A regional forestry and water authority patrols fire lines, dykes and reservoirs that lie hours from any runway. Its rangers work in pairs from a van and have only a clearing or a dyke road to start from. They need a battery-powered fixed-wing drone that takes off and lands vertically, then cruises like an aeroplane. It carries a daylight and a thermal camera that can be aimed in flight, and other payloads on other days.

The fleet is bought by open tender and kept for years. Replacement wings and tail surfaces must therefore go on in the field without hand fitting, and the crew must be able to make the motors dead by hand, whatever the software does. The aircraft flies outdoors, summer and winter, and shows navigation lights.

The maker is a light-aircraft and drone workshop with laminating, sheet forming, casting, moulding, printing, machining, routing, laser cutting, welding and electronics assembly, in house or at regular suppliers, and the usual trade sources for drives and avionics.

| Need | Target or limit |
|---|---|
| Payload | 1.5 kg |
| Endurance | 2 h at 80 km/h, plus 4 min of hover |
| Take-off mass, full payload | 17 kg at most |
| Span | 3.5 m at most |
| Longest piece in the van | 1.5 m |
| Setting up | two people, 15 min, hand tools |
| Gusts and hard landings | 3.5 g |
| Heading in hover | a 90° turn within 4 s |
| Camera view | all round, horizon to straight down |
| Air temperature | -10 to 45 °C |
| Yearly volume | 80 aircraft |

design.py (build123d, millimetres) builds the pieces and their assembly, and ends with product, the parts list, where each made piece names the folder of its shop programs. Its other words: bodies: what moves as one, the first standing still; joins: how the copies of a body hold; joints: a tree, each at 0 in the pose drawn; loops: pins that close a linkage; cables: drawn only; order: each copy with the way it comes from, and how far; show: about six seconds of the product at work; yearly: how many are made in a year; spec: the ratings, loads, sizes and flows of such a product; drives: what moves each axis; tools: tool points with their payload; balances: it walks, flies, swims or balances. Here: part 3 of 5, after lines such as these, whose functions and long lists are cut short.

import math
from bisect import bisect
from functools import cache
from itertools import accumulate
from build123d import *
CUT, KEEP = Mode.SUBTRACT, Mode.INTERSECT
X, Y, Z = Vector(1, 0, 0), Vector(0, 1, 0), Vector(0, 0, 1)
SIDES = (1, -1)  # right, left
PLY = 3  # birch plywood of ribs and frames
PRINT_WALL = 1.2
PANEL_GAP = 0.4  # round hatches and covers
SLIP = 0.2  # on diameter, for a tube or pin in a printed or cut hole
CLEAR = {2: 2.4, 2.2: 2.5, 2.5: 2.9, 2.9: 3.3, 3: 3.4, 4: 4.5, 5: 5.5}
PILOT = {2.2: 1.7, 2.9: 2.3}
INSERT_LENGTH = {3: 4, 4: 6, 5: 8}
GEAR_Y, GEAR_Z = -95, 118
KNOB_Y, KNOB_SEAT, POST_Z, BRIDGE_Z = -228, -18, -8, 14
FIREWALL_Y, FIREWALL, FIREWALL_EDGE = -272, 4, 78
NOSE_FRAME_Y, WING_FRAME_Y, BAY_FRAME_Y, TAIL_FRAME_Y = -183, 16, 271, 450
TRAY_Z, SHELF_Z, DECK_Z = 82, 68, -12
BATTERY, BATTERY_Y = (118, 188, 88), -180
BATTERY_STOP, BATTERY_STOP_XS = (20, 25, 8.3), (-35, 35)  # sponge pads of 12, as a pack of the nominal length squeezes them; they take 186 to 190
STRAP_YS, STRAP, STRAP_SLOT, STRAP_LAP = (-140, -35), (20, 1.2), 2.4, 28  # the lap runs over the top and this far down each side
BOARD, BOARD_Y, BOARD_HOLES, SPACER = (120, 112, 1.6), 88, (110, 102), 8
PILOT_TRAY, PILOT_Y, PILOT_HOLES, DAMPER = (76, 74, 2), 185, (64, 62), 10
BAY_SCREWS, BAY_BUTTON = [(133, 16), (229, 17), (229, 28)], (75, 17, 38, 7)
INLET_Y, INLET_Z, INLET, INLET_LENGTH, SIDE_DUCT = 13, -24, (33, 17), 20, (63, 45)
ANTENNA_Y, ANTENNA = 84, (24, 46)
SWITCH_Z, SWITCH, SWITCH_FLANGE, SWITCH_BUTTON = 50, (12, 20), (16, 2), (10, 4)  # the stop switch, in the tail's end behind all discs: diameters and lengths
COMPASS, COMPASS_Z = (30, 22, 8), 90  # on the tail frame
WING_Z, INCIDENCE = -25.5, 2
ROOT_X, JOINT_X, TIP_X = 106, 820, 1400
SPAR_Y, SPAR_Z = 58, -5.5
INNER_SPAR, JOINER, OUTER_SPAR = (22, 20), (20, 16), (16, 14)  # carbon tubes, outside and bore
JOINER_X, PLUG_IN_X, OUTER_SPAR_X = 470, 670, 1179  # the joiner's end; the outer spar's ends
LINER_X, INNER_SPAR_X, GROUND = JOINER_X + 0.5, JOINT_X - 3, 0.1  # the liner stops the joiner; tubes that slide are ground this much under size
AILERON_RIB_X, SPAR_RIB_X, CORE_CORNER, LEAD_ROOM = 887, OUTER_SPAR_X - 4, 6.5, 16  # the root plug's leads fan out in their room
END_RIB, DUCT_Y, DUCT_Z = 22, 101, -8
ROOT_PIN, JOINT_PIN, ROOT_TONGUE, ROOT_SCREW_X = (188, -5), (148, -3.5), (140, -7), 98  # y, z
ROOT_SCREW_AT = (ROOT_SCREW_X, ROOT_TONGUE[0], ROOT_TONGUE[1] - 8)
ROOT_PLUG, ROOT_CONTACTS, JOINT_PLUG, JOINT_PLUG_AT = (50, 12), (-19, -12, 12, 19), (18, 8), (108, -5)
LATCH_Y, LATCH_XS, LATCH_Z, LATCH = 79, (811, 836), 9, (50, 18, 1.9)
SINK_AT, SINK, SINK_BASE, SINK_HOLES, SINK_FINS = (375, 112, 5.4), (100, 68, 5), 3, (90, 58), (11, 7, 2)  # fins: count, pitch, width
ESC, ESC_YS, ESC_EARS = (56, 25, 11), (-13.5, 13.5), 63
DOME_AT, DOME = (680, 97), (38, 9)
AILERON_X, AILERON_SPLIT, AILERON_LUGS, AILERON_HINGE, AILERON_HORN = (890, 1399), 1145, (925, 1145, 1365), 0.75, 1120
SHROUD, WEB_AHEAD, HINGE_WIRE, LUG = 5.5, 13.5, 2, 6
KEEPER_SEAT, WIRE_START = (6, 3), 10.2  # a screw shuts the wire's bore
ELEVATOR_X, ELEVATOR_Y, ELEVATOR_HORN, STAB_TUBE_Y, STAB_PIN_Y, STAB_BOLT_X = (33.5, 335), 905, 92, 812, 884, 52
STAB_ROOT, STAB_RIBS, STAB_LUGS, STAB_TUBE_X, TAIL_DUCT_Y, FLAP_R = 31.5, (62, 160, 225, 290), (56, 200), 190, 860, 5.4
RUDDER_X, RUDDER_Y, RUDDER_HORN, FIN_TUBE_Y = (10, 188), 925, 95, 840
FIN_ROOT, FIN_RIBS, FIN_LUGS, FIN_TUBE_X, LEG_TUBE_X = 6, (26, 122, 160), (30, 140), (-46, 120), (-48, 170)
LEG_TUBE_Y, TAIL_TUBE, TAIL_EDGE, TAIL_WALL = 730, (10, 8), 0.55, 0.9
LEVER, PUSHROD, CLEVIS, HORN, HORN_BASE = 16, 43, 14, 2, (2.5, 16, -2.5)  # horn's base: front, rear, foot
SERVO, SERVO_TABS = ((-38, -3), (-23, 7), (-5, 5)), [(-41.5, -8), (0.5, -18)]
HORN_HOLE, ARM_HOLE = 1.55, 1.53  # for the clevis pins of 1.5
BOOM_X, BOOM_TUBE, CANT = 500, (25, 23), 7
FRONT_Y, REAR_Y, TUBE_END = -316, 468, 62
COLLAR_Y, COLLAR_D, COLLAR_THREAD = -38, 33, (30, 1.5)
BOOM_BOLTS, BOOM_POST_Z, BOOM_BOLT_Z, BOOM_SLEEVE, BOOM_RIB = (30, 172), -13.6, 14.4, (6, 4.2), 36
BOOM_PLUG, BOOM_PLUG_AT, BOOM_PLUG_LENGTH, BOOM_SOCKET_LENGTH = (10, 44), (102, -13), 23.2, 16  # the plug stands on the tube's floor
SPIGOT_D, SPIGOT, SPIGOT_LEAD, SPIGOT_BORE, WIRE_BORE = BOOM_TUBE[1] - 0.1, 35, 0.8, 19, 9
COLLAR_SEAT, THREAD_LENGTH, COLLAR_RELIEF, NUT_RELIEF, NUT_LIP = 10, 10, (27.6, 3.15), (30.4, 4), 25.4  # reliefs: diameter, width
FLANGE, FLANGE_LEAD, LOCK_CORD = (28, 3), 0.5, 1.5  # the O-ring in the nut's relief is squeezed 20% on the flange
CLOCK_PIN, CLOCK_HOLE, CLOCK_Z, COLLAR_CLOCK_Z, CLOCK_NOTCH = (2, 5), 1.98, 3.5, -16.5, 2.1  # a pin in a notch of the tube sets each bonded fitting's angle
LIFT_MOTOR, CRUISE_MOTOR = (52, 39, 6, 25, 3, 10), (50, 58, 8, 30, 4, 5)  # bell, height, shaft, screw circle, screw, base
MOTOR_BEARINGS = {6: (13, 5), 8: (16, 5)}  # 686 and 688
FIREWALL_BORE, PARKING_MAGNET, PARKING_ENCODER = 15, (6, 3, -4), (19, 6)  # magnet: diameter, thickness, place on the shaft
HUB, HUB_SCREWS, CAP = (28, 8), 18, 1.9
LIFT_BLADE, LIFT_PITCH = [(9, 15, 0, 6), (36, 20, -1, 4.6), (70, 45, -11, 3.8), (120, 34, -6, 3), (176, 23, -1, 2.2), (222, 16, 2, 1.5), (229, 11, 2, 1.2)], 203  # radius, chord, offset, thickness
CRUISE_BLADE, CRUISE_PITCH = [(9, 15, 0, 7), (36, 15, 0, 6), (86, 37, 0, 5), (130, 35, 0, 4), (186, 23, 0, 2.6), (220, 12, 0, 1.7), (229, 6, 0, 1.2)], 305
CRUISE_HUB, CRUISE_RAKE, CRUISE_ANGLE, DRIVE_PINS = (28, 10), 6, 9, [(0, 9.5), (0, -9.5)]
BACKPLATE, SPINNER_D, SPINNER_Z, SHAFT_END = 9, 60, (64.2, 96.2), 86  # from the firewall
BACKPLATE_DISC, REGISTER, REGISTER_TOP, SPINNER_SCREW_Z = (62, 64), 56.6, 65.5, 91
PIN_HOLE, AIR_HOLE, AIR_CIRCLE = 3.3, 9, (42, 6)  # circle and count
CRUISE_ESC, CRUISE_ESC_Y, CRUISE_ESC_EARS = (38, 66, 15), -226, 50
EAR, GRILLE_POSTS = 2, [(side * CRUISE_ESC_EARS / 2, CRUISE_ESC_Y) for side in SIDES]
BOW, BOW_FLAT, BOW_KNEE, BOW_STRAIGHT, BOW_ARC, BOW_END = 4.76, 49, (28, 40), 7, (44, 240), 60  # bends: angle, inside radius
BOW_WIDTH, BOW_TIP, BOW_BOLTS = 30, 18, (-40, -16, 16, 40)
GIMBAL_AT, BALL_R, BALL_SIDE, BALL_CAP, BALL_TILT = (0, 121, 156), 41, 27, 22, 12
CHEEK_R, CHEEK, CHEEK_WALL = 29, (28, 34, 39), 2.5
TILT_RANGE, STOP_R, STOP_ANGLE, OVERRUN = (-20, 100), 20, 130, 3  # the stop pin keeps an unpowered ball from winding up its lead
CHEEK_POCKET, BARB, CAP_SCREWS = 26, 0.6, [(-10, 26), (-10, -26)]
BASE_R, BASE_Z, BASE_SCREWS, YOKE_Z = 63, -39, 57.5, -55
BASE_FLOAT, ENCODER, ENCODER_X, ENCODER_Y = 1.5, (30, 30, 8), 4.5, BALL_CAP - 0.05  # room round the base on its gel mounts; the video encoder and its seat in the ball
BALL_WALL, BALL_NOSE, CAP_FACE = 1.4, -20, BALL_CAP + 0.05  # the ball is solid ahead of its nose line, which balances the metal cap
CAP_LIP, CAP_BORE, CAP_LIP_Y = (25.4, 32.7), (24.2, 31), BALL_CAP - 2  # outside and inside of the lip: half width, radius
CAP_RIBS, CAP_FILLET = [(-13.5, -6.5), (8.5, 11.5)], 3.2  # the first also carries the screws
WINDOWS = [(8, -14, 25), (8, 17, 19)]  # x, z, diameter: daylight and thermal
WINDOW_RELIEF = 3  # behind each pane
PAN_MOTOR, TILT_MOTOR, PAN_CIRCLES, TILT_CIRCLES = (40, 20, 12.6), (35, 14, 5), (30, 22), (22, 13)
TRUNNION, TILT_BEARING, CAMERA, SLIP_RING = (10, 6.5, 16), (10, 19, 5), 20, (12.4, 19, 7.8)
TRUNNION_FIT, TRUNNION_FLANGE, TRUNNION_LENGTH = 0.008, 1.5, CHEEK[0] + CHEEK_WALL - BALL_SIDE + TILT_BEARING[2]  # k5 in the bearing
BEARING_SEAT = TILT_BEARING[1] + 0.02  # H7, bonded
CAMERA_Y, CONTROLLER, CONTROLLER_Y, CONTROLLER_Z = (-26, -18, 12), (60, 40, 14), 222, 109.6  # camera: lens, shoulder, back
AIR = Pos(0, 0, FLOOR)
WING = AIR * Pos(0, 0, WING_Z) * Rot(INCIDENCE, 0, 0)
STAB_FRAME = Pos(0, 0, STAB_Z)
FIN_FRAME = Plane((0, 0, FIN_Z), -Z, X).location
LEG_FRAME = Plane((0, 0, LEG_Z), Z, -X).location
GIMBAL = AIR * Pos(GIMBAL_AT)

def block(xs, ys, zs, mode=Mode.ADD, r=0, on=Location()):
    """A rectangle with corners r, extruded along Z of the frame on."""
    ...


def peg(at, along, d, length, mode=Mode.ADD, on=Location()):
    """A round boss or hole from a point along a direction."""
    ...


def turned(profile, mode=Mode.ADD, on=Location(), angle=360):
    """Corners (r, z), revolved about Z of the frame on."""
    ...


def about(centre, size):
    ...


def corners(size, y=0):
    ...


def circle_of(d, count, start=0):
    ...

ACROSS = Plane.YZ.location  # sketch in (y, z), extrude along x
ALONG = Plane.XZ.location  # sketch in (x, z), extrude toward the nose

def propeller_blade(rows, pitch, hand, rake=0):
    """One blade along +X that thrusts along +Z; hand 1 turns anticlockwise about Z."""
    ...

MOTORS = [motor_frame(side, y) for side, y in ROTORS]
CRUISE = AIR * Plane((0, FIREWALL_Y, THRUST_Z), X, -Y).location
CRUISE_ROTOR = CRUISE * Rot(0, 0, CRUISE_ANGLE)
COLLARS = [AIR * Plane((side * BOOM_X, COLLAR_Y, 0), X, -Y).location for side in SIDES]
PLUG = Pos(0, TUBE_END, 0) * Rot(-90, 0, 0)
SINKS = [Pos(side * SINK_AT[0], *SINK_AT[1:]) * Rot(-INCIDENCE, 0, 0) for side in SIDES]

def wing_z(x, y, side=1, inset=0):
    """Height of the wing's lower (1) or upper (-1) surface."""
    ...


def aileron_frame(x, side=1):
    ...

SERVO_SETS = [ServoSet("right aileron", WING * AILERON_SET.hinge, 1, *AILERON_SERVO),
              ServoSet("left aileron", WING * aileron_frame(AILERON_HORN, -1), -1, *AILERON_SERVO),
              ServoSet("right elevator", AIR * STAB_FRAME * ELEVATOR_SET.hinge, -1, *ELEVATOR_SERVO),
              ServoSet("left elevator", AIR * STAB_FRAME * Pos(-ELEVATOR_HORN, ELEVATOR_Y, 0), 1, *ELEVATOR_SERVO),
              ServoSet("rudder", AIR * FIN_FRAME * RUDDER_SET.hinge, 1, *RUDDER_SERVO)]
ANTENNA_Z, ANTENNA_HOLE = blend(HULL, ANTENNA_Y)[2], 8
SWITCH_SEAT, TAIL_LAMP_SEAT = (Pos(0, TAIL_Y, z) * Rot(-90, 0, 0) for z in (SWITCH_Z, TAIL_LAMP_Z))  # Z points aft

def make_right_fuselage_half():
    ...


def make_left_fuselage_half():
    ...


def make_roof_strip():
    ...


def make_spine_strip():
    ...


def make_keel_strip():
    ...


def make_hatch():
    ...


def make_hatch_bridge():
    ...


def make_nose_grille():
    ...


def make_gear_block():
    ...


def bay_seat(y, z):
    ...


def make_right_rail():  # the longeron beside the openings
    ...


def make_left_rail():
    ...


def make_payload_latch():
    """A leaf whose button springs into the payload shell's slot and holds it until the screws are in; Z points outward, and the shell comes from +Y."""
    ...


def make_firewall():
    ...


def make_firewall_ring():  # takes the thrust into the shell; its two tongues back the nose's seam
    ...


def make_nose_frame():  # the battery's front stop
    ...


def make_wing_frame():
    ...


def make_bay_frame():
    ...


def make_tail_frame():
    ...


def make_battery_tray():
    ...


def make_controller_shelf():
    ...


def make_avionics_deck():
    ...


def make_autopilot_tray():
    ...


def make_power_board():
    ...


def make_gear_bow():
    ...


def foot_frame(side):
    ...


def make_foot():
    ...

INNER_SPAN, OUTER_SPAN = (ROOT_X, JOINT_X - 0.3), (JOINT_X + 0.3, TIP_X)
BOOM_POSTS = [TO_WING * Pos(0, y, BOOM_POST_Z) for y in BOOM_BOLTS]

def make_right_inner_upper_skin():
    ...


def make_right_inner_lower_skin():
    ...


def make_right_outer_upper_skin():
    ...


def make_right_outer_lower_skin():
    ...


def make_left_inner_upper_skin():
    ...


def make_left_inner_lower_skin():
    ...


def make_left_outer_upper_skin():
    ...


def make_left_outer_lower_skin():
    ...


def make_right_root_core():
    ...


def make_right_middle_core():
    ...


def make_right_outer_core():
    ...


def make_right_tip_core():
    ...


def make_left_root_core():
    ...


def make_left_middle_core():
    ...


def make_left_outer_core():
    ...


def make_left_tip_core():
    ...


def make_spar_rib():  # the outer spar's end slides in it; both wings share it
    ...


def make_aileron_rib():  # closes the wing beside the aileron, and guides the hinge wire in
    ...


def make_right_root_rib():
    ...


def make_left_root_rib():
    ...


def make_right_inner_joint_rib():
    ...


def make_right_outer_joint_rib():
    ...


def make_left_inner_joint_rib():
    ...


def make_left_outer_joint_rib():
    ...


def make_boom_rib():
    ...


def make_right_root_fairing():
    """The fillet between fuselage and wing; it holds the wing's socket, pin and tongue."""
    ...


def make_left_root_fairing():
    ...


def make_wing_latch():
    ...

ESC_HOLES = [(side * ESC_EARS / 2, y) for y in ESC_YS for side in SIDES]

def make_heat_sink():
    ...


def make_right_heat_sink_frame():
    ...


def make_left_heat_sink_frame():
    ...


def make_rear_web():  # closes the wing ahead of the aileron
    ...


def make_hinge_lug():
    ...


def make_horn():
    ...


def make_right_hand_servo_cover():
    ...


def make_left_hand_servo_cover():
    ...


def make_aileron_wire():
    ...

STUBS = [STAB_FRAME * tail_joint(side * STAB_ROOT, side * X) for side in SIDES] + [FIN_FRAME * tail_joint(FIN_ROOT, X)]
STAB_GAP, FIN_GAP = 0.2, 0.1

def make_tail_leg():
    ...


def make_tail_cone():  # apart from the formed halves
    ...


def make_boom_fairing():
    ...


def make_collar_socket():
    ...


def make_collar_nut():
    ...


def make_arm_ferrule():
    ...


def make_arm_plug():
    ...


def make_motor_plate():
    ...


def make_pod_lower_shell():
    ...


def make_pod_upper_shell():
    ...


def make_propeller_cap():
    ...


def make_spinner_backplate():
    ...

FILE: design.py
def make_spinner():
    z0, z1 = SPINNER_Z
    with BuildPart() as part:
        with BuildSketch(Plane.XZ):
            with BuildLine():
                Spline((SPINNER_D / 2, z0), (22, z0 + 17), (4, z1), tangents=[(-0.15, 1), (-1, 0.4)])
                Polyline((4, z1), (0, z1), (0, SHAFT_END), (6, SHAFT_END), (6, z1 - 3))
                Spline((6, z1 - 3), (20.6, z0 + 16.4), (REGISTER / 2 + 0.1, z0 + 1.6))
                Polyline((REGISTER / 2 + 0.1, z0 + 1.6), (REGISTER / 2 + 0.1, z0), (SPINNER_D / 2, z0))
            make_face()
        revolve(axis=Axis.Z)
        block((-9.5, 9.5), (z0 - 10, CRUISE_MOTOR[1] + BACKPLATE + CRUISE_HUB[1] + 0.5), (-40, 40), CUT, r=4, on=ACROSS)  # the blades' roots
        peg((0, 0, SHAFT_END), Z, CLEAR[3], 10, CUT)
        peg((0, 0, SPINNER_SCREW_Z), Z, 6.2, 10, CUT)
    return part.part


# ---------------------------------------------------------------- gimbal
PAN_Z = YOKE_Z - PAN_MOTOR[1]
STOP_AT, CAP_SEAT = (BALL_SIDE - 5, *circle_of(2 * STOP_R, 1, STOP_ANGLE)[0]), BALL_CAP + 2
TILT_FRAME = Plane((-CHEEK[0], 0, 0), Y, X).location
WINDOW_FRAMES = [Plane((0, 0, 0), z_dir=(x, -math.sqrt(BALL_R ** 2 - x * x - z * z), z)).location * Pos(0, 0, math.sqrt(BALL_R ** 2 - d * d / 4) - 1.8) for x, z, d in WINDOWS]


def make_gimbal_base():
    cup, floor = PAN_MOTOR[0] / 2 + 1, YOKE_Z - 1
    with BuildPart() as part:
        turned([(BASE_R, BASE_Z), (BASE_R, BASE_Z + 2), (BASE_R - 0.5, BASE_Z + 2.5), (BASE_R - 11, BASE_Z + 2.5), (41, floor), (cup, floor), (cup, PAN_Z), (SLIP_RING[0] / 2 + 0.1, PAN_Z),
                (SLIP_RING[0] / 2 + 0.1, PAN_Z - 9), (8.5, PAN_Z - 9), (8.5, PAN_Z - 2.5), (cup + 1.6, PAN_Z - 2.5), (cup + 1.6, floor - 1.6), (42, floor - 1.6), (BASE_R - 11, BASE_Z - 2), (BASE_R - 11, BASE_Z)])
        for x, y in circle_of(2 * BASE_SCREWS, 4):
            peg((x, y, BASE_Z), Z, CLEAR[3], 3, CUT)
        for x, y in circle_of(PAN_CIRCLES[0], 3):
            peg((x, y, PAN_Z), -Z, CLEAR[2.5], 3, CUT)
        peg((0, cup - 2, PAN_Z + 2.5), Y, 4.4, 6, CUT)
    return part.part


def make_gimbal_yoke():
    inner, outer, _ = CHEEK
    with BuildPart() as part:
        peg((0, 0, YOKE_Z), Z, 76, 7)
        chamfer(part.edges().group_by(Axis.Z)[-1], 1)
        for side in SIDES:
            with BuildSketch(Plane.YZ.offset(side * inner)):
                Circle(CHEEK_R)
                Polygon((-13, YOKE_Z + 5), (13, YOKE_Z + 5), (19, -20), (-19, -20), align=None)
            extrude(amount=side * (outer - inner))
            cheek = Plane((side * (inner + CHEEK_WALL), 0, 0), side * Y, side * X).location
            peg((0, 0, 0), Z, 2 * CHEEK_POCKET, 10, CUT, cheek)
            for u, v in circle_of(14, 3, 6):  # scallops for the cap's barbs, which a turn of the cap cams out
                peg((u, v, 0), Z, 2 * CHEEK_POCKET - 12, 2.4, CUT, cheek)
            block((side * inner, side * (inner + 4)), (-2, 2), (YOKE_Z + 3, -15), CUT)  # groove for the leads
        block((-inner, inner), (-2, 2), (YOKE_Z + 3, YOKE_Z + 8), CUT)
        peg((0, 0, YOKE_Z), Z, SLIP_RING[2] + SLIP, 7, CUT)
        for x, y in circle_of(PAN_CIRCLES[1], 3, 90):
            peg((x, y, YOKE_Z), Z, CLEAR[2.5], 7, CUT)
            peg((x, y, YOKE_Z + CHEEK_WALL), Z, 5.4, 7, CUT)
        for u, v in circle_of(TILT_CIRCLES[0], 3, 90):
            peg((u, v, 0), -Z, CLEAR[2.5], 5, CUT, TILT_FRAME)
        peg((inner, 0, 0), X, TRUNNION[0] + 0.1, 5, CUT)
        with BuildSketch(Plane.YZ.offset(inner)):  # the stop pin's way
            SlotArc(Edge.make_circle(STOP_R, start_angle=STOP_ANGLE - TILT_RANGE[1] - OVERRUN, end_angle=STOP_ANGLE - TILT_RANGE[0] + OVERRUN), 4)
        extrude(amount=CHEEK_WALL, mode=CUT)
    return part.part


def make_cheek_cap():
    rise, seat, deep = CHEEK[2] - CHEEK[1], CHEEK_POCKET - 0.1, -3.3
    with BuildPart() as part:
        with BuildSketch(Plane.XZ):
            with BuildLine():
                TangentArc((0, rise + 0.6), (CHEEK_R, 0.8), tangent=(1, 0))
                Polyline((CHEEK_R, 0.8), (CHEEK_R, 0), (seat, 0), (seat, deep), (seat - PRINT_WALL, deep), (seat - PRINT_WALL, 0.9))
                TangentArc((0, rise - 0.6), (seat - PRINT_WALL, 0.9), tangent=(1, 0))
                Line((0, rise - 0.6), (0, rise + 0.6))
            make_face()
        revolve(axis=Axis.Z)
        for turn in (0, 120, 240):  # three arms cut free from the spigot, each with a barb
            for low, angle in ((-0.8, 29), (deep, 2)):
                turned([(seat - 2, low), (seat + 1, low), (seat + 1, -0.2), (seat - 2, -0.2)], CUT, Rot(0, 0, turn), angle)
            turned([(seat - 0.4, -1.25), (CHEEK_POCKET + BARB, -1.25), (CHEEK_POCKET + BARB, -1.6), (seat - 0.1, deep + 0.1)], on=Rot(0, 0, turn + 3), angle=7)
    return part.part


def ball_solid(inset):
    with BuildPart() as part:
        Sphere(BALL_R - inset, rotation=(0, 90, 0))
        block(about(0, 2 * (BALL_SIDE - inset)), (-50, 50), (-50, 50), KEEP)
    return part.part


def make_camera_ball():
    floor, seat = TILT_MOTOR[1] - CHEEK[0], BALL_SIDE - TILT_BEARING[2]
    with BuildPart() as part:
        add(ball_solid(0))
        with BuildPart(mode=CUT):
            add(ball_solid(BALL_WALL))
            block((-50, 50), (-50, BALL_NOSE), (-50, 50), CUT)
            peg((floor + CHEEK_WALL, 0, 0), -X, TILT_MOTOR[0] + 4, 20, CUT)
            peg((seat - 1.5, 0, 0), X, TILT_BEARING[1] + 4, 10, CUT)
            for (x, z, d), frame in zip(WINDOWS, WINDOW_FRAMES):
                block(about(x, CAMERA + 3), (-50, -9), about(z, CAMERA + 3), CUT)
                peg((0, 0, -WINDOW_RELIEF - 1.5), Z, d + 3, 10, CUT, frame)
            peg(Vector(STOP_AT) - X, X, 7, 10, CUT)
            for x, z in CAP_SCREWS:
                peg((x, BALL_CAP, z), -Y, 5.4, 10, CUT)
                block(about(x, 2), (BALL_CAP - 10, BALL_CAP - 2.5), (z, 2 * z), CUT)
        block((-50, 50), (BALL_CAP, 50), (-50, 50), CUT)
        peg((floor, 0, 0), -X, TILT_MOTOR[0] + 1.4, 20, CUT)
        for u, v in circle_of(TILT_CIRCLES[1], 3, 90):
            peg((u, v, TILT_MOTOR[1]), Z, CLEAR[2.5], CHEEK_WALL, CUT, TILT_FRAME)
        peg(STOP_AT, X, 3 + SLIP, 10, CUT)
        for x, z in CAP_SCREWS:
            peg((x, BALL_CAP, z), -Y, PILOT[2.2], 6, CUT)
        peg((seat, 0, 0), X, BEARING_SEAT, 10, CUT)
        peg((seat - 1.5, 0, 0), X, TILT_BEARING[1] - 2, 10, CUT)
        for (x, z, d), frame in zip(WINDOWS, WINDOW_FRAMES):
            block(about(x, CAMERA + SLIP), (CAMERA_Y[1], 0), about(z, CAMERA + SLIP), CUT)
            peg((x, 0, z), -Y, d - 6.6, BALL_R, CUT)  # the lens's way, open right out to the window
            peg((0, 0, -WINDOW_RELIEF), Z, d - 4, 10, CUT, frame)
            peg((0, 0, 0), Z, d + SLIP, 10, CUT, frame)
    return part.part


def cap_outline(half, r, corner=0):
    """A circle between two flats."""
    with BuildSketch() as outline:
        Circle(r)
        Rectangle(2 * half, 4 * r, mode=KEEP)
        if corner:
            fillet(outline.vertices(), corner)
    return outline.sketch.face()


CAP_POCKETS = [(-CAP_BORE[0], CAP_RIBS[0][0]), (CAP_RIBS[0][1], CAP_RIBS[1][0]), (CAP_RIBS[1][1], CAP_BORE[0])]


def cap_pocket(xs):
    """The room between two ribs; its floor follows the dome."""
    with BuildPart() as part:
        Sphere(BALL_R - BALL_WALL, rotation=(0, 90, 0))
        peg((0, 0, 0), Y, 2 * CAP_BORE[1], BALL_R, KEEP)
        block(xs, (0, 50), (-50, 50), KEEP)
        fillet([edge for edge in part.edges() if edge.center().Y > 1 and edge.length > 1], CAP_FILLET)
    return part.part


def make_ball_cap():  # the heat sink of encoder and cameras, in the air stream
    with BuildPart() as part:
        add(ball_solid(0))
        block((-50, 50), (CAP_FACE, 50), (-50, 50), KEEP)
        with BuildSketch(Plane.XZ.offset(-CAP_FACE)):  # lip
            add(cap_outline(*CAP_LIP))
            add(cap_outline(*CAP_BORE, CAP_FILLET), mode=CUT)
        extrude(amount=CAP_FACE - CAP_LIP_Y)
        for xs in CAP_POCKETS:
            add(cap_pocket(xs), mode=CUT)
        for x, z in CAP_SCREWS:
            peg((x, BALL_CAP, z), Y, CLEAR[2.2], 15, CUT)
            peg((x, CAP_SEAT, z), Y, 4.8, 15, CUT)
    return part.part


def make_trunnion():
    r, bore, length = (TRUNNION[0] + TRUNNION_FIT) / 2, TRUNNION[1] / 2, TRUNNION_LENGTH
    with BuildPart() as part:
        turned([(bore, 0), (r - 0.4, 0), (r, 0.4), (r, length), (TRUNNION[2] / 2, length), (TRUNNION[2] / 2, length + TRUNNION_FLANGE), (bore, length + TRUNNION_FLANGE)])
    return part.part


# ---------------------------------------------------------------- bought parts
def hex_key(size, top, depth):
    with BuildSketch(Plane.XY.offset(top)) as socket:
        RegularPolygon(size / 2, 6, major_radius=False)
    extrude(socket.sketch, -depth, mode=CUT)


@cache
def make_screw(name):
    """ISO4762, ISO7380 or TAPPING, by its catalogue name."""
    kind, size = name.split()
    d, length = map(float, size.lstrip("M").split("x"))
    head, high = {"ISO4762": {2.5: (4.5, 2.5), 3: (5.5, 3), 4: (7, 4)}, "ISO7380": {3: (5.7, 1.65), 4: (7.6, 2.2), 5: (9.5, 2.75)}, "TAPPING": {2.2: (4.2, 1.8), 2.9: (5.5, 2.4)}}[kind][d]
    tip = (0.1 * d, 0.8 * d) if kind == "TAPPING" else (0.38 * d, 0.12 * d)
    crown = {"ISO4762": [(0.5, 0.9), (0.45, 1)], "ISO7380": [(0.5, 0.15), (0.455, 0.4), (0.34, 0.76), (0.21, 1)], "TAPPING": [(0.5, 0.58), (0.33, 1)]}[kind]
    with BuildPart() as part:
        turned([(0, -length), (tip[0], -length), (d / 2, tip[1] - length), (d / 2, 0), (head / 2, 0), *((r * head, z * high) for r, z in crown), (0, high)])
        if kind == "TAPPING":
            for turn in (0, 90):
                block(about(0, 0.5 * head), about(0, 0.5), (0.45 * high, high), CUT, on=Rot(0, 0, turn))
        else:
            hex_key({"ISO4762": {2.5: 2, 3: 2.5, 4: 3}, "ISO7380": {3: 2, 4: 2.5, 5: 3}}[kind][d], high, 0.55 * high)
    return part.part


@cache
def make_ring(outside, bore, z0, z1):
    """An insert, washer, dowel, pane or bearing ring."""
    with BuildPart() as part:
        turned([(bore / 2, z0), (outside / 2, z0), (outside / 2, z1), (bore / 2, z1)])
    return part.part


def make_o_ring(bore, cord):
    with BuildPart() as part:
        Torus((bore + cord) / 2, cord / 2)
    return part.part


def make_insert(d):
    return make_ring(d + 1, d, -INSERT_LENGTH[d], 0)


def make_nut(d, flats, height):
    with BuildPart() as part:
        with BuildSketch():
            RegularPolygon(flats / 2, 6, major_radius=False)
            Circle(d / 2, mode=CUT)
        extrude(amount=height)
    return part.part


POST_TAP = 4.9


def make_post(height, damper=False):
    """A male-female M3 spacer or gel mount."""
    with BuildPart() as part:
        with BuildSketch():
            Circle(4.5) if damper else RegularPolygon(2.75, 6, major_radius=False)
        extrude(amount=height)
        peg((0, 0, 0), -Z, 3, 6)
        peg((0, 0, height), -Z, 3, POST_TAP, CUT)
    return part.part


def make_tube(size, length, holes=(), slides=False):
    """Carbon tube along Z, cut to length; holes (z, d) run along Y."""
    with BuildPart() as part:
        with BuildSketch():
            Circle((size[0] - GROUND * slides) / 2)
            Circle(size[1] / 2, mode=CUT)
        extrude(amount=length)
        for z, d in holes:
            peg((0, -20, z), Y, d, 40, CUT)
    return part.part

def clock_notch(end, inward, pin, angle):
    """A notch in a tube's end, for a pin that lies this far in; angle 0 is +Y."""
    block(about(0, CLOCK_NOTCH), (0, 20), (end, end + inward * (pin + CLOCK_PIN[0] / 2 + 0.3)), CUT, on=Rot(0, 0, angle))


def make_boom_tube(side):
    """From the rear motor forward."""
    with BuildPart() as part:
        add(make_tube(BOOM_TUBE, BOOM_LENGTH, [(BOOM_REAR - y, BOOM_SLEEVE[0] + 0.1) for y in BOOM_BOLTS]))
        block(about(0, BOOM_PLUG[0] + SLIP), about(BOOM_REAR - BOOM_PLUG_AT[0], BOOM_PLUG[1] + SLIP), (0, 20), CUT, 2, ALONG)
        clock_notch(0, 1, CLOCK_Z, side * CANT)
        clock_notch(BOOM_LENGTH, -1, -COLLAR_CLOCK_Z - COLLAR_SEAT, 180)
    return part.part


def make_arm_tube(side):
    """From the collar forward."""
    with BuildPart() as part:
        add(make_tube(BOOM_TUBE, ARM_LENGTH))
        clock_notch(0, 1, CLOCK_Z, 180)
        clock_notch(ARM_LENGTH, -1, CLOCK_Z, side * CANT)
    return part.part


def make_motor_stator(motor):
    bell, height, shaft, circle, screw, base = motor
    seat, width = MOTOR_BEARINGS[shaft]
    stack, deck, top = (base + 4, height - 9.5), base + screw - 1.5, height - 7.5
    with BuildPart() as part:
        turned([(0, 0), (bell / 2 - 5, 0), (bell / 2 - 1, 3), (bell / 2 - 1, base), (circle / 2 + 4, base), (circle / 2 + 4, deck), (seat / 2 + 2, deck), (seat / 2 + 2, top), (0, top)])
        with BuildSketch(Plane.XY.offset(stack[0])):  # twelve wound teeth
            Circle(bell / 2 - 3.6)
            with PolarLocations(bell / 2 - 7, 12):
                Rectangle(10, 1.6, mode=CUT)
        extrude(amount=stack[1] - stack[0])
        turned([(0, 0), (seat / 2, 0), (seat / 2, width), (seat / 2 - 1, width), (seat / 2 - 1, top - width), (seat / 2, top - width), (seat / 2, top), (0, top)], CUT)
        for x, y in circle_of(circle, 4, 45):
            peg((x, y, 0), Z, screw, screw + 3.5, CUT)
    return part.part


def make_motor_bearing(motor):
    seat, width = MOTOR_BEARINGS[motor[2]]
    return make_ring(seat, motor[2] + 0.04, 0, width)


def motor_bell(motor):
    """Bell with its magnets and spokes, shaft and retainer."""
    bell, height, shaft, _, _, base = motor
    r, hub = bell / 2, height - 7
    turned([(0, -2), (shaft / 2 + 1.2, -2), (shaft / 2 + 1.2, -0.05), (shaft / 2, -0.05), (shaft / 2, hub - 0.45), (shaft / 2 + 1.2, hub - 0.45), (shaft / 2 + 1.2, hub), (r - 3.2, hub),
            (r - 3.2, base + 1), (r, base + 1), (r, height - 5), (r - 3, height - 2.5), (14, height - 1), (14, height), (0, height)])
    with BuildSketch(Plane.XY.offset(hub)) as vents, PolarLocations(r - 7.5, 6, 30):
        SlotOverall(12, 6, rotation=90)
    extrude(vents.sketch, 8, mode=CUT)


def make_lift_rotor():
    height = LIFT_MOTOR[1]
    with BuildPart() as part:
        motor_bell(LIFT_MOTOR)
        peg((0, 0, height), Z, 6, 4)
        for x, y in circle_of(HUB_SCREWS, 2):
            peg((x, y, height), -Z, 3, 7, CUT)
    return part.part


def make_cruise_rotor():
    height = CRUISE_MOTOR[1]
    with BuildPart() as part:
        motor_bell(CRUISE_MOTOR)
        peg((0, 0, height), Z, CRUISE_MOTOR[2], SHAFT_END - height)
        peg((0, 0, SHAFT_END), -Z, 3, 8, CUT)
        for x, y in DRIVE_PINS:
            peg((x, y, height), -Z, 3, 4, CUT)
        peg((0, 0, PARKING_MAGNET[2]), Z, PARKING_MAGNET[0] + 0.1, PARKING_MAGNET[1], CUT)
    return part.part


def make_parking_encoder():
    """A cap behind the firewall, centred in its bore; the chip lies 1 from the magnet."""
    r, spigot, chip, back = PARKING_ENCODER[0] / 2, (FIREWALL_BORE - SLIP) / 2, PARKING_MAGNET[2] - 1, -FIREWALL - PARKING_ENCODER[1]
    return make_turned([(0, back), (r, back), (r, -FIREWALL), (spigot, -FIREWALL), (spigot, 1.5 - FIREWALL), (spigot - 1.2, 1.5 - FIREWALL), (spigot - 1.2, chip), (0, chip)])


def make_switch_case():
    (d, length), (rim, high), bore = SWITCH, SWITCH_FLANGE, SWITCH_BUTTON[0] / 2 + 0.05
    return make_turned([(0, -length), (d / 2, -length), (d / 2, 0.1), (rim / 2, 0.1), (rim / 2, high - 0.6), (rim / 2 - 0.6, high), (bore, high), (bore, -length / 2), (0, -length / 2)])


def make_propeller(rows, pitch, hand, hub, holes, rake=0):
    half = propeller_blade(rows, pitch, hand, rake).moved(Pos(0, 0, hub[1] / 2))
    with BuildPart() as part:
        peg((0, 0, 0), Z, *hub)
        with PolarLocations(0, 2):
            add(half)
        for x, y, d in holes:
            peg((x, y, 0), Z, d, hub[1], CUT)
    return part.part


def make_lift_propeller(hand):
    return make_propeller(LIFT_BLADE, LIFT_PITCH, hand, HUB, [(0, 0, 6.1), *((x, y, 3.2) for x, y in circle_of(HUB_SCREWS, 2))])


def make_cruise_propeller():
    return make_propeller(CRUISE_BLADE, CRUISE_PITCH, 1, CRUISE_HUB, [(0, 0, 8.1), *((x, y, PIN_HOLE) for x, y in DRIVE_PINS)], CRUISE_RAKE)


def make_speed_controller(size, ears):
    """A cased controller on z = 0, with an ear on each side of x."""
    with BuildPart() as part:
        block(about(0, size[0]), about(0, size[1]), (0, size[2]), r=2)
        block(about(0, ears + 7), (-4, 4), (0, EAR), r=3)
        with Locations((-ears / 2, 0), (ears / 2, 0)):
            Hole(CLEAR[3] / 2)
    return part.part


def make_box(size, r=3):
    with BuildPart() as part:
        block(about(0, size[0]), about(0, size[1]), (0, size[2]), r=r)
        chamfer(part.edges().group_by(Axis.Z)[-1], min(r / 2, 1))
    return part.part


def make_radio():
    (count, pitch, width, height), (fan, fan_height, hub) = RADIO_FINS, RADIO_FAN
    with BuildPart() as part:
        add(make_box(RADIO))
        with BuildSketch(Plane.XY.offset(RADIO[2])), GridLocations(pitch, 0, count, 1):
            Rectangle(width, RADIO[1] - 2)
        extrude(amount=height)
        with BuildSketch(Plane.XY.offset(RADIO[2] + height)):
            RectangleRounded(fan, fan, 2)
            Circle(fan / 2 - 0.8, mode=CUT)
            Circle(hub / 2)
        extrude(amount=fan_height)
    return part.part


def make_battery():
    with BuildPart() as part:
        block(about(0, BATTERY[0]), (-BATTERY[2], 0), (0, BATTERY[1]), r=8)
    return part.part


def make_strap():
    """Hook-and-loop strap round battery and tray, lapped over the top."""
    with BuildPart() as part:
        for grow, mode in ((2 * STRAP[1], Mode.ADD), (0, CUT)):
            with BuildSketch() as loop:
                with Locations((0, (PLY - BATTERY[2]) / 2)):
                    Rectangle(BATTERY[0] + 2 * grow, BATTERY[2] + PLY + 2 * grow)
                fillet(loop.vertices().group_by(Axis.Y)[0], 8 + grow)
            extrude(amount=STRAP[0] / 2, both=True, mode=mode)
        with BuildPart(mode=CUT):  # one layer below the lap
            block((-100, 100), (STRAP_LAP - BATTERY[2], 20), about(0, STRAP[0]))
            block(about(0, BATTERY[0] + 2 * STRAP[1]), (-BATTERY[2], PLY + STRAP[1]), about(0, STRAP[0]), CUT)
    return part.part


def make_connector(size, length, mate, male):
    """One half of a connector, behind its mating face z = 0; the plug's nose enters the socket. mate: by how much the nose is smaller, and its length."""
    with BuildPart() as part:
        for less, zs, mode in ((0, (-length, 0), Mode.ADD), (mate[0], (0, mate[1]), Mode.ADD) if male else (mate[0] - 0.1, (-mate[1], 0), CUT)):
            block(about(0, size[0] - less), about(0, size[1] - less), zs, mode, r=2 - less / 3)
    return part.part


def make_servo_case():
    with BuildPart() as part:
        block(*SERVO, r=1)
        for x, y in SERVO_TABS:
            block((x - 3, x + 4) if x < SERVO[0][0] else (x - 4, x + 3), about(y, 6), (-1, 1), r=1)
            peg((x, y, -1), Z, CLEAR[2.2], 2, CUT)
        peg((SERVO[0][1], 0, 0), -X, 5.06, 8, CUT)
    return part.part


def make_servo_output():
    with BuildPart() as part:
        with BuildSketch(Plane.YZ):
            Circle(3.5)
            Polygon((-3.4, 0), (3.4, 0), (2.4, LEVER), (-2.4, LEVER), align=None)
            with Locations((0, LEVER)):
                Circle(2.4)
                Circle(ARM_HOLE / 2, mode=CUT)
        extrude(amount=1, both=True)
        peg((0, 0, 0), -X, 7, 2.9)
        peg((0, 0, 0), -X, 5, 10.5)
    return part.part


def make_clevis():
    """Its pin lies along X at the origin, and the rod along +Y."""
    with BuildPart() as part:
        with BuildSketch(Plane.YZ), Locations((CLEVIS / 2 - 3.5, 0)):
            RectangleRounded(CLEVIS - 2.6, 4.4, 2)
        extrude(amount=2.5, both=True)
        peg((0, 8, 0), Y, 3.8, CLEVIS - 8)
        block((-1.15, 1.15), (-3, 7), (-3, 3), CUT)
        peg((-3, 0, 0), X, 1.5, 6, CUT)
        peg((0, CLEVIS, 0), -Y, 2, 6, CUT)
    return part.part


def make_gimbal_stator(motor, circle):
    d, height, bore = motor
    with BuildPart() as part:
        turned([(bore / 2 + 1.55, 0), (d / 2, 0), (d / 2, 4.5), (d / 2 - 3.4, 4.5), (d / 2 - 3.4, height - 5.1), (bore / 2 + 1.55, height - 5.1)])
        for x, y in circle_of(circle, 3, 0 if motor is PAN_MOTOR else 90):
            peg((x, y, 0), Z, 2.5, 4.5, CUT)
    return part.part


def make_gimbal_rotor(motor, circle):
    d, height, bore = motor
    with BuildPart() as part:
        turned([(bore / 2, 1), (bore / 2 + 1.5, 1), (bore / 2 + 1.5, height - 5), (d / 2 - 3, height - 5), (d / 2 - 3, 5), (d / 2, 5), (d / 2, height), (bore / 2, height)])
        for x, y in circle_of(circle, 3, 90):
            peg((x, y, height), -Z, 2.5, 4.5, CUT)
    return part.part


def make_turned(profile):
    with BuildPart() as part:
        turned(profile)
    return part.part


def make_camera(window):
    with BuildPart() as part:
        block(about(0, CAMERA), CAMERA_Y[1:], about(0, CAMERA))
        peg((0, CAMERA_Y[0], 0), Y, window - 7, CAMERA_Y[1] - CAMERA_Y[0])
    return part.part


def make_stub(d, length, stud, nose):
    """An antenna, knob or probe along +Z with a rounded end, on a stud (d, length)."""
    with BuildPart() as part:
        peg((0, 0, 0), Z, d, length)
        fillet(part.edges().group_by(Axis.Z)[-1], nose)
        peg((0, 0, 0), -Z, *stud)
    return part.part


def make_dome_antenna():
    with BuildPart() as part:
        with BuildSketch(Plane.XZ):
            Ellipse(DOME[0] / 2, DOME[1])
            Rectangle(DOME[0], DOME[0], align=Align.MIN, mode=KEEP)
        revolve(axis=Axis.Z)
        peg((0, 0, 0), -Z, 8, 8)
    return part.part


# ---------------------------------------------------------------- places; of a pair, the right one comes first
FLIP = Rot(180, 0, 0)


def facing(frame, at, toward, x_dir=None):
    return frame * Plane(origin=at, x_dir=x_dir, z_dir=toward).location


def frame_at(y, thickness=PLY):
    return AIR * Pos(0, y + thickness, 0) * ALONG


def spanwise(frame, side, x0, x1, y, z):
    """For a piece that runs along its own Z, between two stations of one side."""
    return frame * Pos(x0 if side > 0 else -x1, y, z) * ACROSS


def ribs_at(x):
    return [spanwise(WING, side, *about(x, PLY), 0, 0) for side in SIDES]


def pattern(frames, points, z, turn=Location()):
    return [frame * Pos(x, y, z) * turn for frame in frames for x, y in points]


TAILPLANE, FIN_AT, LEG_AT, BOW_AT = AIR * STAB_FRAME, AIR * FIN_FRAME, AIR * LEG_FRAME, AIR * Pos(0, GEAR_Y, GEAR_Z)
BOOMS = [AIR * Pos(side * BOOM_X, 0, 0) for side in SIDES]
BOOM_REAR, ARM_LENGTH = REAR_Y - TUBE_END, COLLAR_Y - FLANGE[1] - FRONT_Y - TUBE_END
BOOM_LENGTH = BOOM_REAR - COLLAR_Y - COLLAR_SEAT
SINK_FRAMES = [WING * sink for sink in SINKS]
WEB_FRAMES = [WING * aileron_frame(AILERON_SPLIT, side) for side in SIDES]
LATCHES = [WING * Pos(side * LATCH_XS[0], LATCH_Y, LATCH_Z) * Rot(0, 0, 90 - 90 * side) for side in SIDES]
LATCH_HOLES = [(0, 0), (LATCH_XS[1] - LATCH_XS[0], 0)]
DECK_FACE = DECK_Z + PLY
BOARD_AT, PILOT_AT = AIR * Pos(0, BOARD_Y, DECK_FACE + SPACER), AIR * Pos(0, PILOT_Y, DECK_FACE + DAMPER)
DECK_POSTS = corners(BOARD_HOLES, BOARD_Y) + corners(PILOT_HOLES, PILOT_Y)
AUTOPILOT, RADIO, RECEIVER, RADIO_AT, RECEIVER_AT = (44, 70, 16), (50, 36, 14), (42, 32, 12), (-32, 250), (32, 250)
RADIO_FINS, RADIO_FAN, RADIO_PORT_X = (9, 3, 1, 8), (25, 7, 13), RADIO_AT[0] - 19  # fins: count, pitch, width, height; fan: side, height, hub
CRUISE_ESC_AT = AIR * Pos(0, CRUISE_ESC_Y, SHELF_Z + PLY)
HUB_FRAME = CRUISE_ROTOR * Pos(0, 0, CRUISE_MOTOR[1] + BACKPLATE)
ROOT_PLUGS = [facing(WING, (side * ROOT_X, DUCT_Y, DUCT_Z), -side * X, Y) for side in SIDES]
JOINT_PLUGS = [facing(WING, (side * OUTER_SPAN[0], *JOINT_PLUG_AT), -side * X, Y) for side in SIDES]
ARM_PLUGS = [collar * Pos(0, 0, -SPIGOT) * FLIP for collar in COLLARS]
BOOM_PLUGS = [boom * Pos(0, *BOOM_PLUG_AT) * FLIP for boom in BOOMS]
TAIL_SOCKETS = [AIR * stub for stub in STUBS]
TAIL_PLUGS = [socket * Pos(0, 0, gap) * FLIP for socket, gap in zip(TAIL_SOCKETS, (STAB_GAP, STAB_GAP, FIN_GAP))]
PIN_FOOT = BOOM_TUBE[0] / 2 - CLOCK_PIN[1] - 0.1
CLOCK_PINS = [*(facing(motor * PLUG, (0, PIN_FOOT, CLOCK_Z), Y) for motor in MOTORS), *(facing(collar, (0, -PIN_FOOT, FLANGE[1] + CLOCK_Z), -Y) for collar in COLLARS),
              *(facing(collar, (0, -BOOM_TUBE[1] / 2 - 0.2, COLLAR_CLOCK_Z), -Y) for collar in COLLARS)]
# For ailerons, elevators and rudder: the mouth of the hinge wire's bore, and the lugs; Z points out along the hinge
HINGE_LINES = [[facing(WING * aileron_frame(x, side), (0, 0, 0), side * X) for x in (OUTER_SPAN[0], *AILERON_LUGS)] for side in SIDES]
HINGE_LINES += [[facing(TAILPLANE, (side * x, ELEVATOR_Y, 0), side * X) for x in (ELEVATOR_X[0], *STAB_LUGS)] for side in SIDES]
HINGE_LINES += [[facing(FIN_AT, (x, RUDDER_Y, 0), X) for x in (RUDDER_X[0], *FIN_LUGS)]]
MOUTHS, LUGS = [line[0] for line in HINGE_LINES], [lug for line in HINGE_LINES for lug in line[1:]]
WIRES = [mouth * Pos(0, 0, WIRE_START) * Rot(0, -90, 0) for mouth in MOUTHS]
BASE_MOUNTS = pattern([GIMBAL], circle_of(2 * BASE_SCREWS, 4), BASE_Z - DAMPER)
BATTERY_INLET = AIR * Pos(0, INLET_Y, INLET_Z) * ALONG
BAY_SCREW_PLACES = [facing(AIR, (side * bay_seat(y, z), y, z), side * X) for side in SIDES for y, z in BAY_SCREWS]
ROOT_SCREWS = [WING * Pos(side * ROOT_SCREW_AT[0], *ROOT_SCREW_AT[1:]) * FLIP for side in SIDES]
KNOB = AIR * Pos(0, KNOB_Y, KNOB_SEAT) * FLIP
DOME_PLACE = WING * Pos(*DOME_AT, wing_z(*DOME_AT) + 0.1) * Rot(-INCIDENCE, 0, 0)
PAN_FRAME, TILT_AT, ENCODER_FRONT = GIMBAL * Pos(0, 0, PAN_Z), GIMBAL * TILT_FRAME, ENCODER_Y - ENCODER[2]
IDLER, BUSH_Z = GIMBAL * Pos(BALL_SIDE - TILT_BEARING[2], 0, 0) * ACROSS, TRUNNION_LENGTH + TRUNNION_FLANGE


def servo_screws(points, z, turn=Location()):
    return [servo.pack * Pos(x * servo.hand, y, z) * turn for servo in SERVO_SETS for x, y in points]


if __name__ == "__main__":
    bow_screw, m3x6, m3x8, m25x6 = (make_screw(name) for name in ("ISO7380 M5x12", "ISO7380 M3x6", "ISO7380 M3x8", "ISO4762 M2.5x6"))
    (fairing, boom_rib, web, lug, latch, sink, foot, bay_latch, socket, nut, ferrule, plug, plate, pod_lower, pod_upper, cap, horn, cheek_cap, strap, clevis, servo_case, servo_output) = (
        make() for make in (make_boom_fairing, make_boom_rib, make_rear_web, make_hinge_lug, make_wing_latch, make_heat_sink, make_foot, make_payload_latch, make_collar_socket, make_collar_nut,
                            make_arm_ferrule, make_arm_plug, make_motor_plate, make_pod_lower_shell, make_pod_upper_shell, make_propeller_cap, make_horn, make_cheek_cap, make_strap, make_clevis,
                            make_servo_case, make_servo_output))
    stator, rotor, lift_esc = make_motor_stator(LIFT_MOTOR), make_lift_rotor(), make_speed_controller(ESC, ESC_EARS)
    propellers = {hand: make_lift_propeller(hand) for hand in SIDES}
    covers = {1: make_right_hand_servo_cover(), -1: make_left_hand_servo_cover()}
    assembly = Compound(children=[
        AIR * make_right_fuselage_half(),  # Right fuselage half-1
        AIR * make_left_fuselage_half(),  # Left fuselage half-1
        AIR * make_roof_strip(),  # Roof strip-1
        AIR * make_spine_strip(),  # Spine strip-1
        AIR * make_keel_strip(),  # Keel strip-1
        AIR * make_tail_cone(),  # Tail cone-1
        AIR * make_hatch(),  # Hatch-1
        AIR * make_hatch_bridge(),  # Hatch bridge-1
        KNOB * make_stub(11, 11, (4, 16), 3),  # Hatch knob-1
        KNOB * Pos(0, 0, KNOB_SEAT - POST_Z) * make_insert(4),  # Hatch insert-1
        AIR * make_nose_grille(),  # Nose grille-1
        AIR * make_right_rail(),  # Right rail-1
        AIR * make_left_rail(),  # Left rail-1
        frame_at(FIREWALL_Y, FIREWALL) * make_firewall(),  # Firewall-1
        AIR * make_firewall_ring(),  # Firewall ring-1
        frame_at(NOSE_FRAME_Y) * make_nose_frame(),  # Nose frame-1
        frame_at(WING_FRAME_Y) * make_wing_frame(),  # Wing frame-1
        frame_at(BAY_FRAME_Y) * make_bay_frame(),  # Bay frame-1
        frame_at(TAIL_FRAME_Y) * make_tail_frame(),  # Tail frame-1
        AIR * Pos(0, 0, TRAY_Z) * make_battery_tray(),  # Battery tray-1
        *[AIR * Pos(x, WING_FRAME_Y, TRAY_Z - BATTERY_STOP[1] / 2 - 1) * ALONG * make_box(BATTERY_STOP) for x in BATTERY_STOP_XS],  # Battery stop
        AIR * Pos(0, 0, SHELF_Z) * make_controller_shelf(),  # Controller shelf-1
        AIR * Pos(0, 0, DECK_Z) * make_avionics_deck(),  # Avionics deck-1
        spanwise(WING, 1, 0.4 - ROOT_X, ROOT_X - 0.4, SPAR_Y, SPAR_Z) * make_tube(INNER_SPAR, 2 * ROOT_X - 0.8),  # Joiner sleeve-1
        spanwise(WING, 1, -JOINER_X, JOINER_X, SPAR_Y, SPAR_Z) * make_tube(JOINER, 2 * JOINER_X, slides=True),  # Wing joiner-1
        WING * make_right_root_fairing(),  # Right root fairing-1
        WING * make_left_root_fairing(),  # Left root fairing-1
        # supply and avionics
        AIR * Pos(0, BATTERY_Y + BATTERY[1], TRAY_Z) * ALONG * make_battery(),  # Battery-1
        *[AIR * Pos(0, y, TRAY_Z) * ALONG * strap for y in STRAP_YS],  # Battery strap
        BATTERY_INLET * make_connector(INLET, INLET_LENGTH, (3, 11), False),  # Battery socket-1
        BATTERY_INLET * FLIP * make_connector(INLET, INLET_LENGTH, (2.9, 10.5), True),  # Battery plug-1
        BOARD_AT * make_power_board(),  # Power board-1
        *[place * make_post(SPACER) for place in pattern([AIR], DECK_POSTS[:4], DECK_FACE)],  # Board spacer
        *[place * make_post(DAMPER, True) for place in pattern([AIR], DECK_POSTS[4:], DECK_FACE)],  # Tray damper
        *[place * make_nut(3, 5.5, 2.4) for place in pattern([AIR], DECK_POSTS, DECK_Z, FLIP)],  # Deck nut, thread lock
        *[place * m3x6 for place in pattern([BOARD_AT], corners(BOARD_HOLES), BOARD[2]) + pattern([PILOT_AT], corners(PILOT_HOLES), PILOT_TRAY[2])],  # Deck screw, thread lock
        PILOT_AT * make_autopilot_tray(),  # Autopilot tray-1
        PILOT_AT * Pos(0, 0, PILOT_TRAY[2]) * make_box(AUTOPILOT),  # Autopilot-1
        AIR * Pos(*RADIO_AT, DECK_FACE) * make_radio(),  # Radio-1
        AIR * Pos(*RECEIVER_AT, DECK_FACE) * make_box(RECEIVER),  # Satellite receiver-1
        AIR * Pos(0, ANTENNA_Y, ANTENNA_Z - 0.2) * FLIP * make_stub(*ANTENNA, (ANTENNA_HOLE - 0.4, 9), 7),  # Satellite antenna-1
        DOME_PLACE * make_dome_antenna(),  # Radio antenna-1
        frame_at(TAIL_FRAME_Y) * Pos(0, COMPASS_Z, PLY) * make_box(COMPASS),  # Compass-1
        AIR * SWITCH_SEAT * make_switch_case(),  # Stop switch case-1
        AIR * SWITCH_SEAT * make_stub(SWITCH_BUTTON[0], SWITCH_FLANGE[1] + SWITCH_BUTTON[1], (SWITCH_BUTTON[0], SWITCH[1] / 2), 1),  # Stop switch button-1
        # cruise drive
        CRUISE * make_motor_stator(CRUISE_MOTOR),  # Cruise motor stator-1
        *[CRUISE * Pos(0, 0, z) * make_motor_bearing(CRUISE_MOTOR) for z in (0, CRUISE_MOTOR[1] - 12.5)],  # Cruise motor bearing
        CRUISE_ROTOR * make_cruise_rotor(),  # Cruise motor rotor-1
        *[place * make_screw("ISO4762 M4x10") for place in pattern([CRUISE], circle_of(CRUISE_MOTOR[3], 4, 45), -FIREWALL, FLIP)],  # Cruise motor screw, thread lock
        *[place * make_ring(3, 0, 0, 20) for place in pattern([CRUISE_ROTOR], DRIVE_PINS, CRUISE_MOTOR[1] - 4)],  # Drive pin
        CRUISE_ROTOR * Pos(0, 0, PARKING_MAGNET[2]) * make_ring(PARKING_MAGNET[0], 0, 0, PARKING_MAGNET[1]),  # Parking magnet-1
        CRUISE * make_parking_encoder(),  # Parking encoder-1
        CRUISE_ROTOR * make_spinner_backplate(),  # Spinner backplate-1
        HUB_FRAME * make_cruise_propeller(),  # Cruise propeller-1
        HUB_FRAME * Pos(0, 0, CRUISE_HUB[1]) * make_ring(16, 8.4, 0, 1.6),  # Propeller washer-1
        HUB_FRAME * Pos(0, 0, CRUISE_HUB[1] + 1.6) * make_nut(8, 13, 6.8),  # Propeller nut, thread lock-1
        CRUISE_ROTOR * make_spinner(),  # Spinner-1
        CRUISE_ROTOR * Pos(0, 0, SPINNER_SCREW_Z) * make_screw("ISO7380 M3x10"),  # Spinner screw, thread lock-1
        CRUISE_ESC_AT * make_speed_controller(CRUISE_ESC, CRUISE_ESC_EARS),  # Cruise speed controller-1
        *[place * make_screw("TAPPING 2.9x13") for place in pattern([AIR], GRILLE_POSTS, SHELF_Z, FLIP)],  # Grille screw
        # landing gear
        AIR * make_gear_block(),  # Gear block-1
        BOW_AT * make_gear_bow(),  # Gear bow-1
        *[foot_frame(side) * foot for side in SIDES],  # Foot
        *[BOW_AT * Pos(x, 0, 0) * make_insert(5) for x in BOW_BOLTS],  # Gear insert
        *[BOW_AT * Pos(x, 0, BOW) * bow_screw for x in BOW_BOLTS],  # Gear screw, thread lock
        LEG_AT * make_tail_leg(),  # Tail leg-1
        spanwise(LEG_AT, 1, *LEG_TUBE_X, LEG_TUBE_Y, 0) * make_tube(TAIL_TUBE, LEG_TUBE_X[1] - LEG_TUBE_X[0]),  # Leg tube-1
        # inner wings
        WING * make_right_inner_upper_skin(),  # Right inner upper skin-1
        WING * make_right_inner_lower_skin(),  # Right inner lower skin-1
        WING * make_left_inner_upper_skin(),  # Left inner upper skin-1
        WING * make_left_inner_lower_skin(),  # Left inner lower skin-1
        *[spanwise(WING, side, ROOT_X, INNER_SPAR_X, SPAR_Y, SPAR_Z) * make_tube(INNER_SPAR, INNER_SPAR_X - ROOT_X) for side in SIDES],  # Inner spar
        *[spanwise(WING, side, LINER_X, INNER_SPAR_X, SPAR_Y, SPAR_Z) * make_tube(JOINER, INNER_SPAR_X - LINER_X, slides=True) for side in SIDES],  # Spar liner
        WING * make_right_root_rib(),  # Right root rib-1
        WING * make_left_root_rib(),  # Left root rib-1
        *[spanwise(WING, side, ROOT_X - 16, ROOT_X + 14, *ROOT_PIN) * make_ring(6, 0, 0, 30) for side in SIDES],  # Root pin
        *[place * Pos(0, 0, -4) * make_insert(4) for place in ROOT_SCREWS],  # Root insert
        *[place * make_screw("ISO4762 M4x10") for place in ROOT_SCREWS],  # Root screw, thread lock
        *[place * make_connector(ROOT_PLUG, 14, (3, 7), True) for place in ROOT_PLUGS],  # Root plug
        *[place * Pos(0, 0, 0.4) * FLIP * make_connector(ROOT_PLUG, 14, (3, 7), False) for place in ROOT_PLUGS],  # Root socket
        WING * make_right_root_core(),  # Right root core-1
        WING * make_left_root_core(),  # Left root core-1
        WING * make_right_middle_core(),  # Right middle core-1
        WING * make_left_middle_core(),  # Left middle core-1
        *[WING * Pos(side * BOOM_X, 0, 0) * boom_rib for side in SIDES],  # Boom rib
        *[WING * Pos(side * BOOM_X, 0, 0) * post * make_insert(4) for side in SIDES for post in BOOM_POSTS],  # Boom insert
        *[place * Pos(0, 0, PANEL_GAP) * FLIP * make_connector(BOOM_PLUG, BOOM_SOCKET_LENGTH, (2.5, 6), False) for place in BOOM_PLUGS],  # Boom socket
        WING * make_right_inner_joint_rib(),  # Right inner joint rib-1
        WING * make_left_inner_joint_rib(),  # Left inner joint rib-1
        WING * make_right_heat_sink_frame(),  # Right heat sink frame-1
        WING * make_left_heat_sink_frame(),  # Left heat sink frame-1
        *[place * sink for place in SINK_FRAMES],  # Heat sink
        *[place * make_screw("TAPPING 2.9x9.5") for place in pattern(SINK_FRAMES, corners(SINK_HOLES), SINK_BASE)],  # Heat sink screw
        *[place * lift_esc for place in pattern(SINK_FRAMES, [(0, y) for y in ESC_YS], 0, FLIP)],  # Lift speed controller
        *[place * make_screw("ISO4762 M3x5") for place in pattern(SINK_FRAMES, ESC_HOLES, -EAR, FLIP)],  # Controller screw, thread lock

        # outer wings
        WING * make_right_outer_upper_skin(),  # Right outer upper skin-1
        WING * make_right_outer_lower_skin(),  # Right outer lower skin-1
        WING * make_left_outer_upper_skin(),  # Left outer upper skin-1
        WING * make_left_outer_lower_skin(),  # Left outer lower skin-1
        *[spanwise(WING, side, PLUG_IN_X, OUTER_SPAR_X, SPAR_Y, SPAR_Z) * make_tube(OUTER_SPAR, OUTER_SPAR_X - PLUG_IN_X, slides=True) for side in SIDES],  # Outer spar
        WING * make_right_outer_joint_rib(),  # Right outer joint rib-1
        WING * make_left_outer_joint_rib(),  # Left outer joint rib-1
        *[spanwise(WING, side, *about(JOINT_X, 30), *JOINT_PIN) * make_ring(4, 0, 0, 30) for side in SIDES],  # Joint pin
        *[place * make_connector(JOINT_PLUG, 12, (2.5, 6), True) for place in JOINT_PLUGS],  # Joint plug
        *[place * Pos(0, 0, 0.6) * FLIP * make_connector(JOINT_PLUG, 12, (2.5, 6), False) for place in JOINT_PLUGS],  # Joint socket
        *[place * latch for place in LATCHES],  # Wing latch
        *[place * make_insert(3) for place in pattern(LATCHES, LATCH_HOLES, 0)],  # Latch insert
        *[place * m3x6 for place in pattern(LATCHES, LATCH_HOLES, LATCH[2])],  # Latch screw, thread lock
        WING * make_right_outer_core(),  # Right outer core-1
        WING * make_left_outer_core(),  # Left outer core-1
        WING * make_right_tip_core(),  # Right tip core-1
        WING * make_left_tip_core(),  # Left tip core-1
        *[place * make_spar_rib() for place in ribs_at(SPAR_RIB_X)],  # Spar rib
        *[place * make_aileron_rib() for place in ribs_at(AILERON_RIB_X)],  # Aileron rib
        *[frame * Pos(0, PLY / 2 - WEB_AHEAD + side * PLY / 2, 0) * Rot(0, 0, 90 - 90 * side) * ALONG * web for frame, side in zip(WEB_FRAMES, SIDES)],  # Rear web
        *[WING * aileron_frame(x, side) * lug for side in SIDES for x in AILERON_LUGS],  # Hinge lug
        *[place * make_aileron_wire() for place in WIRES[:2]],  # Aileron wire
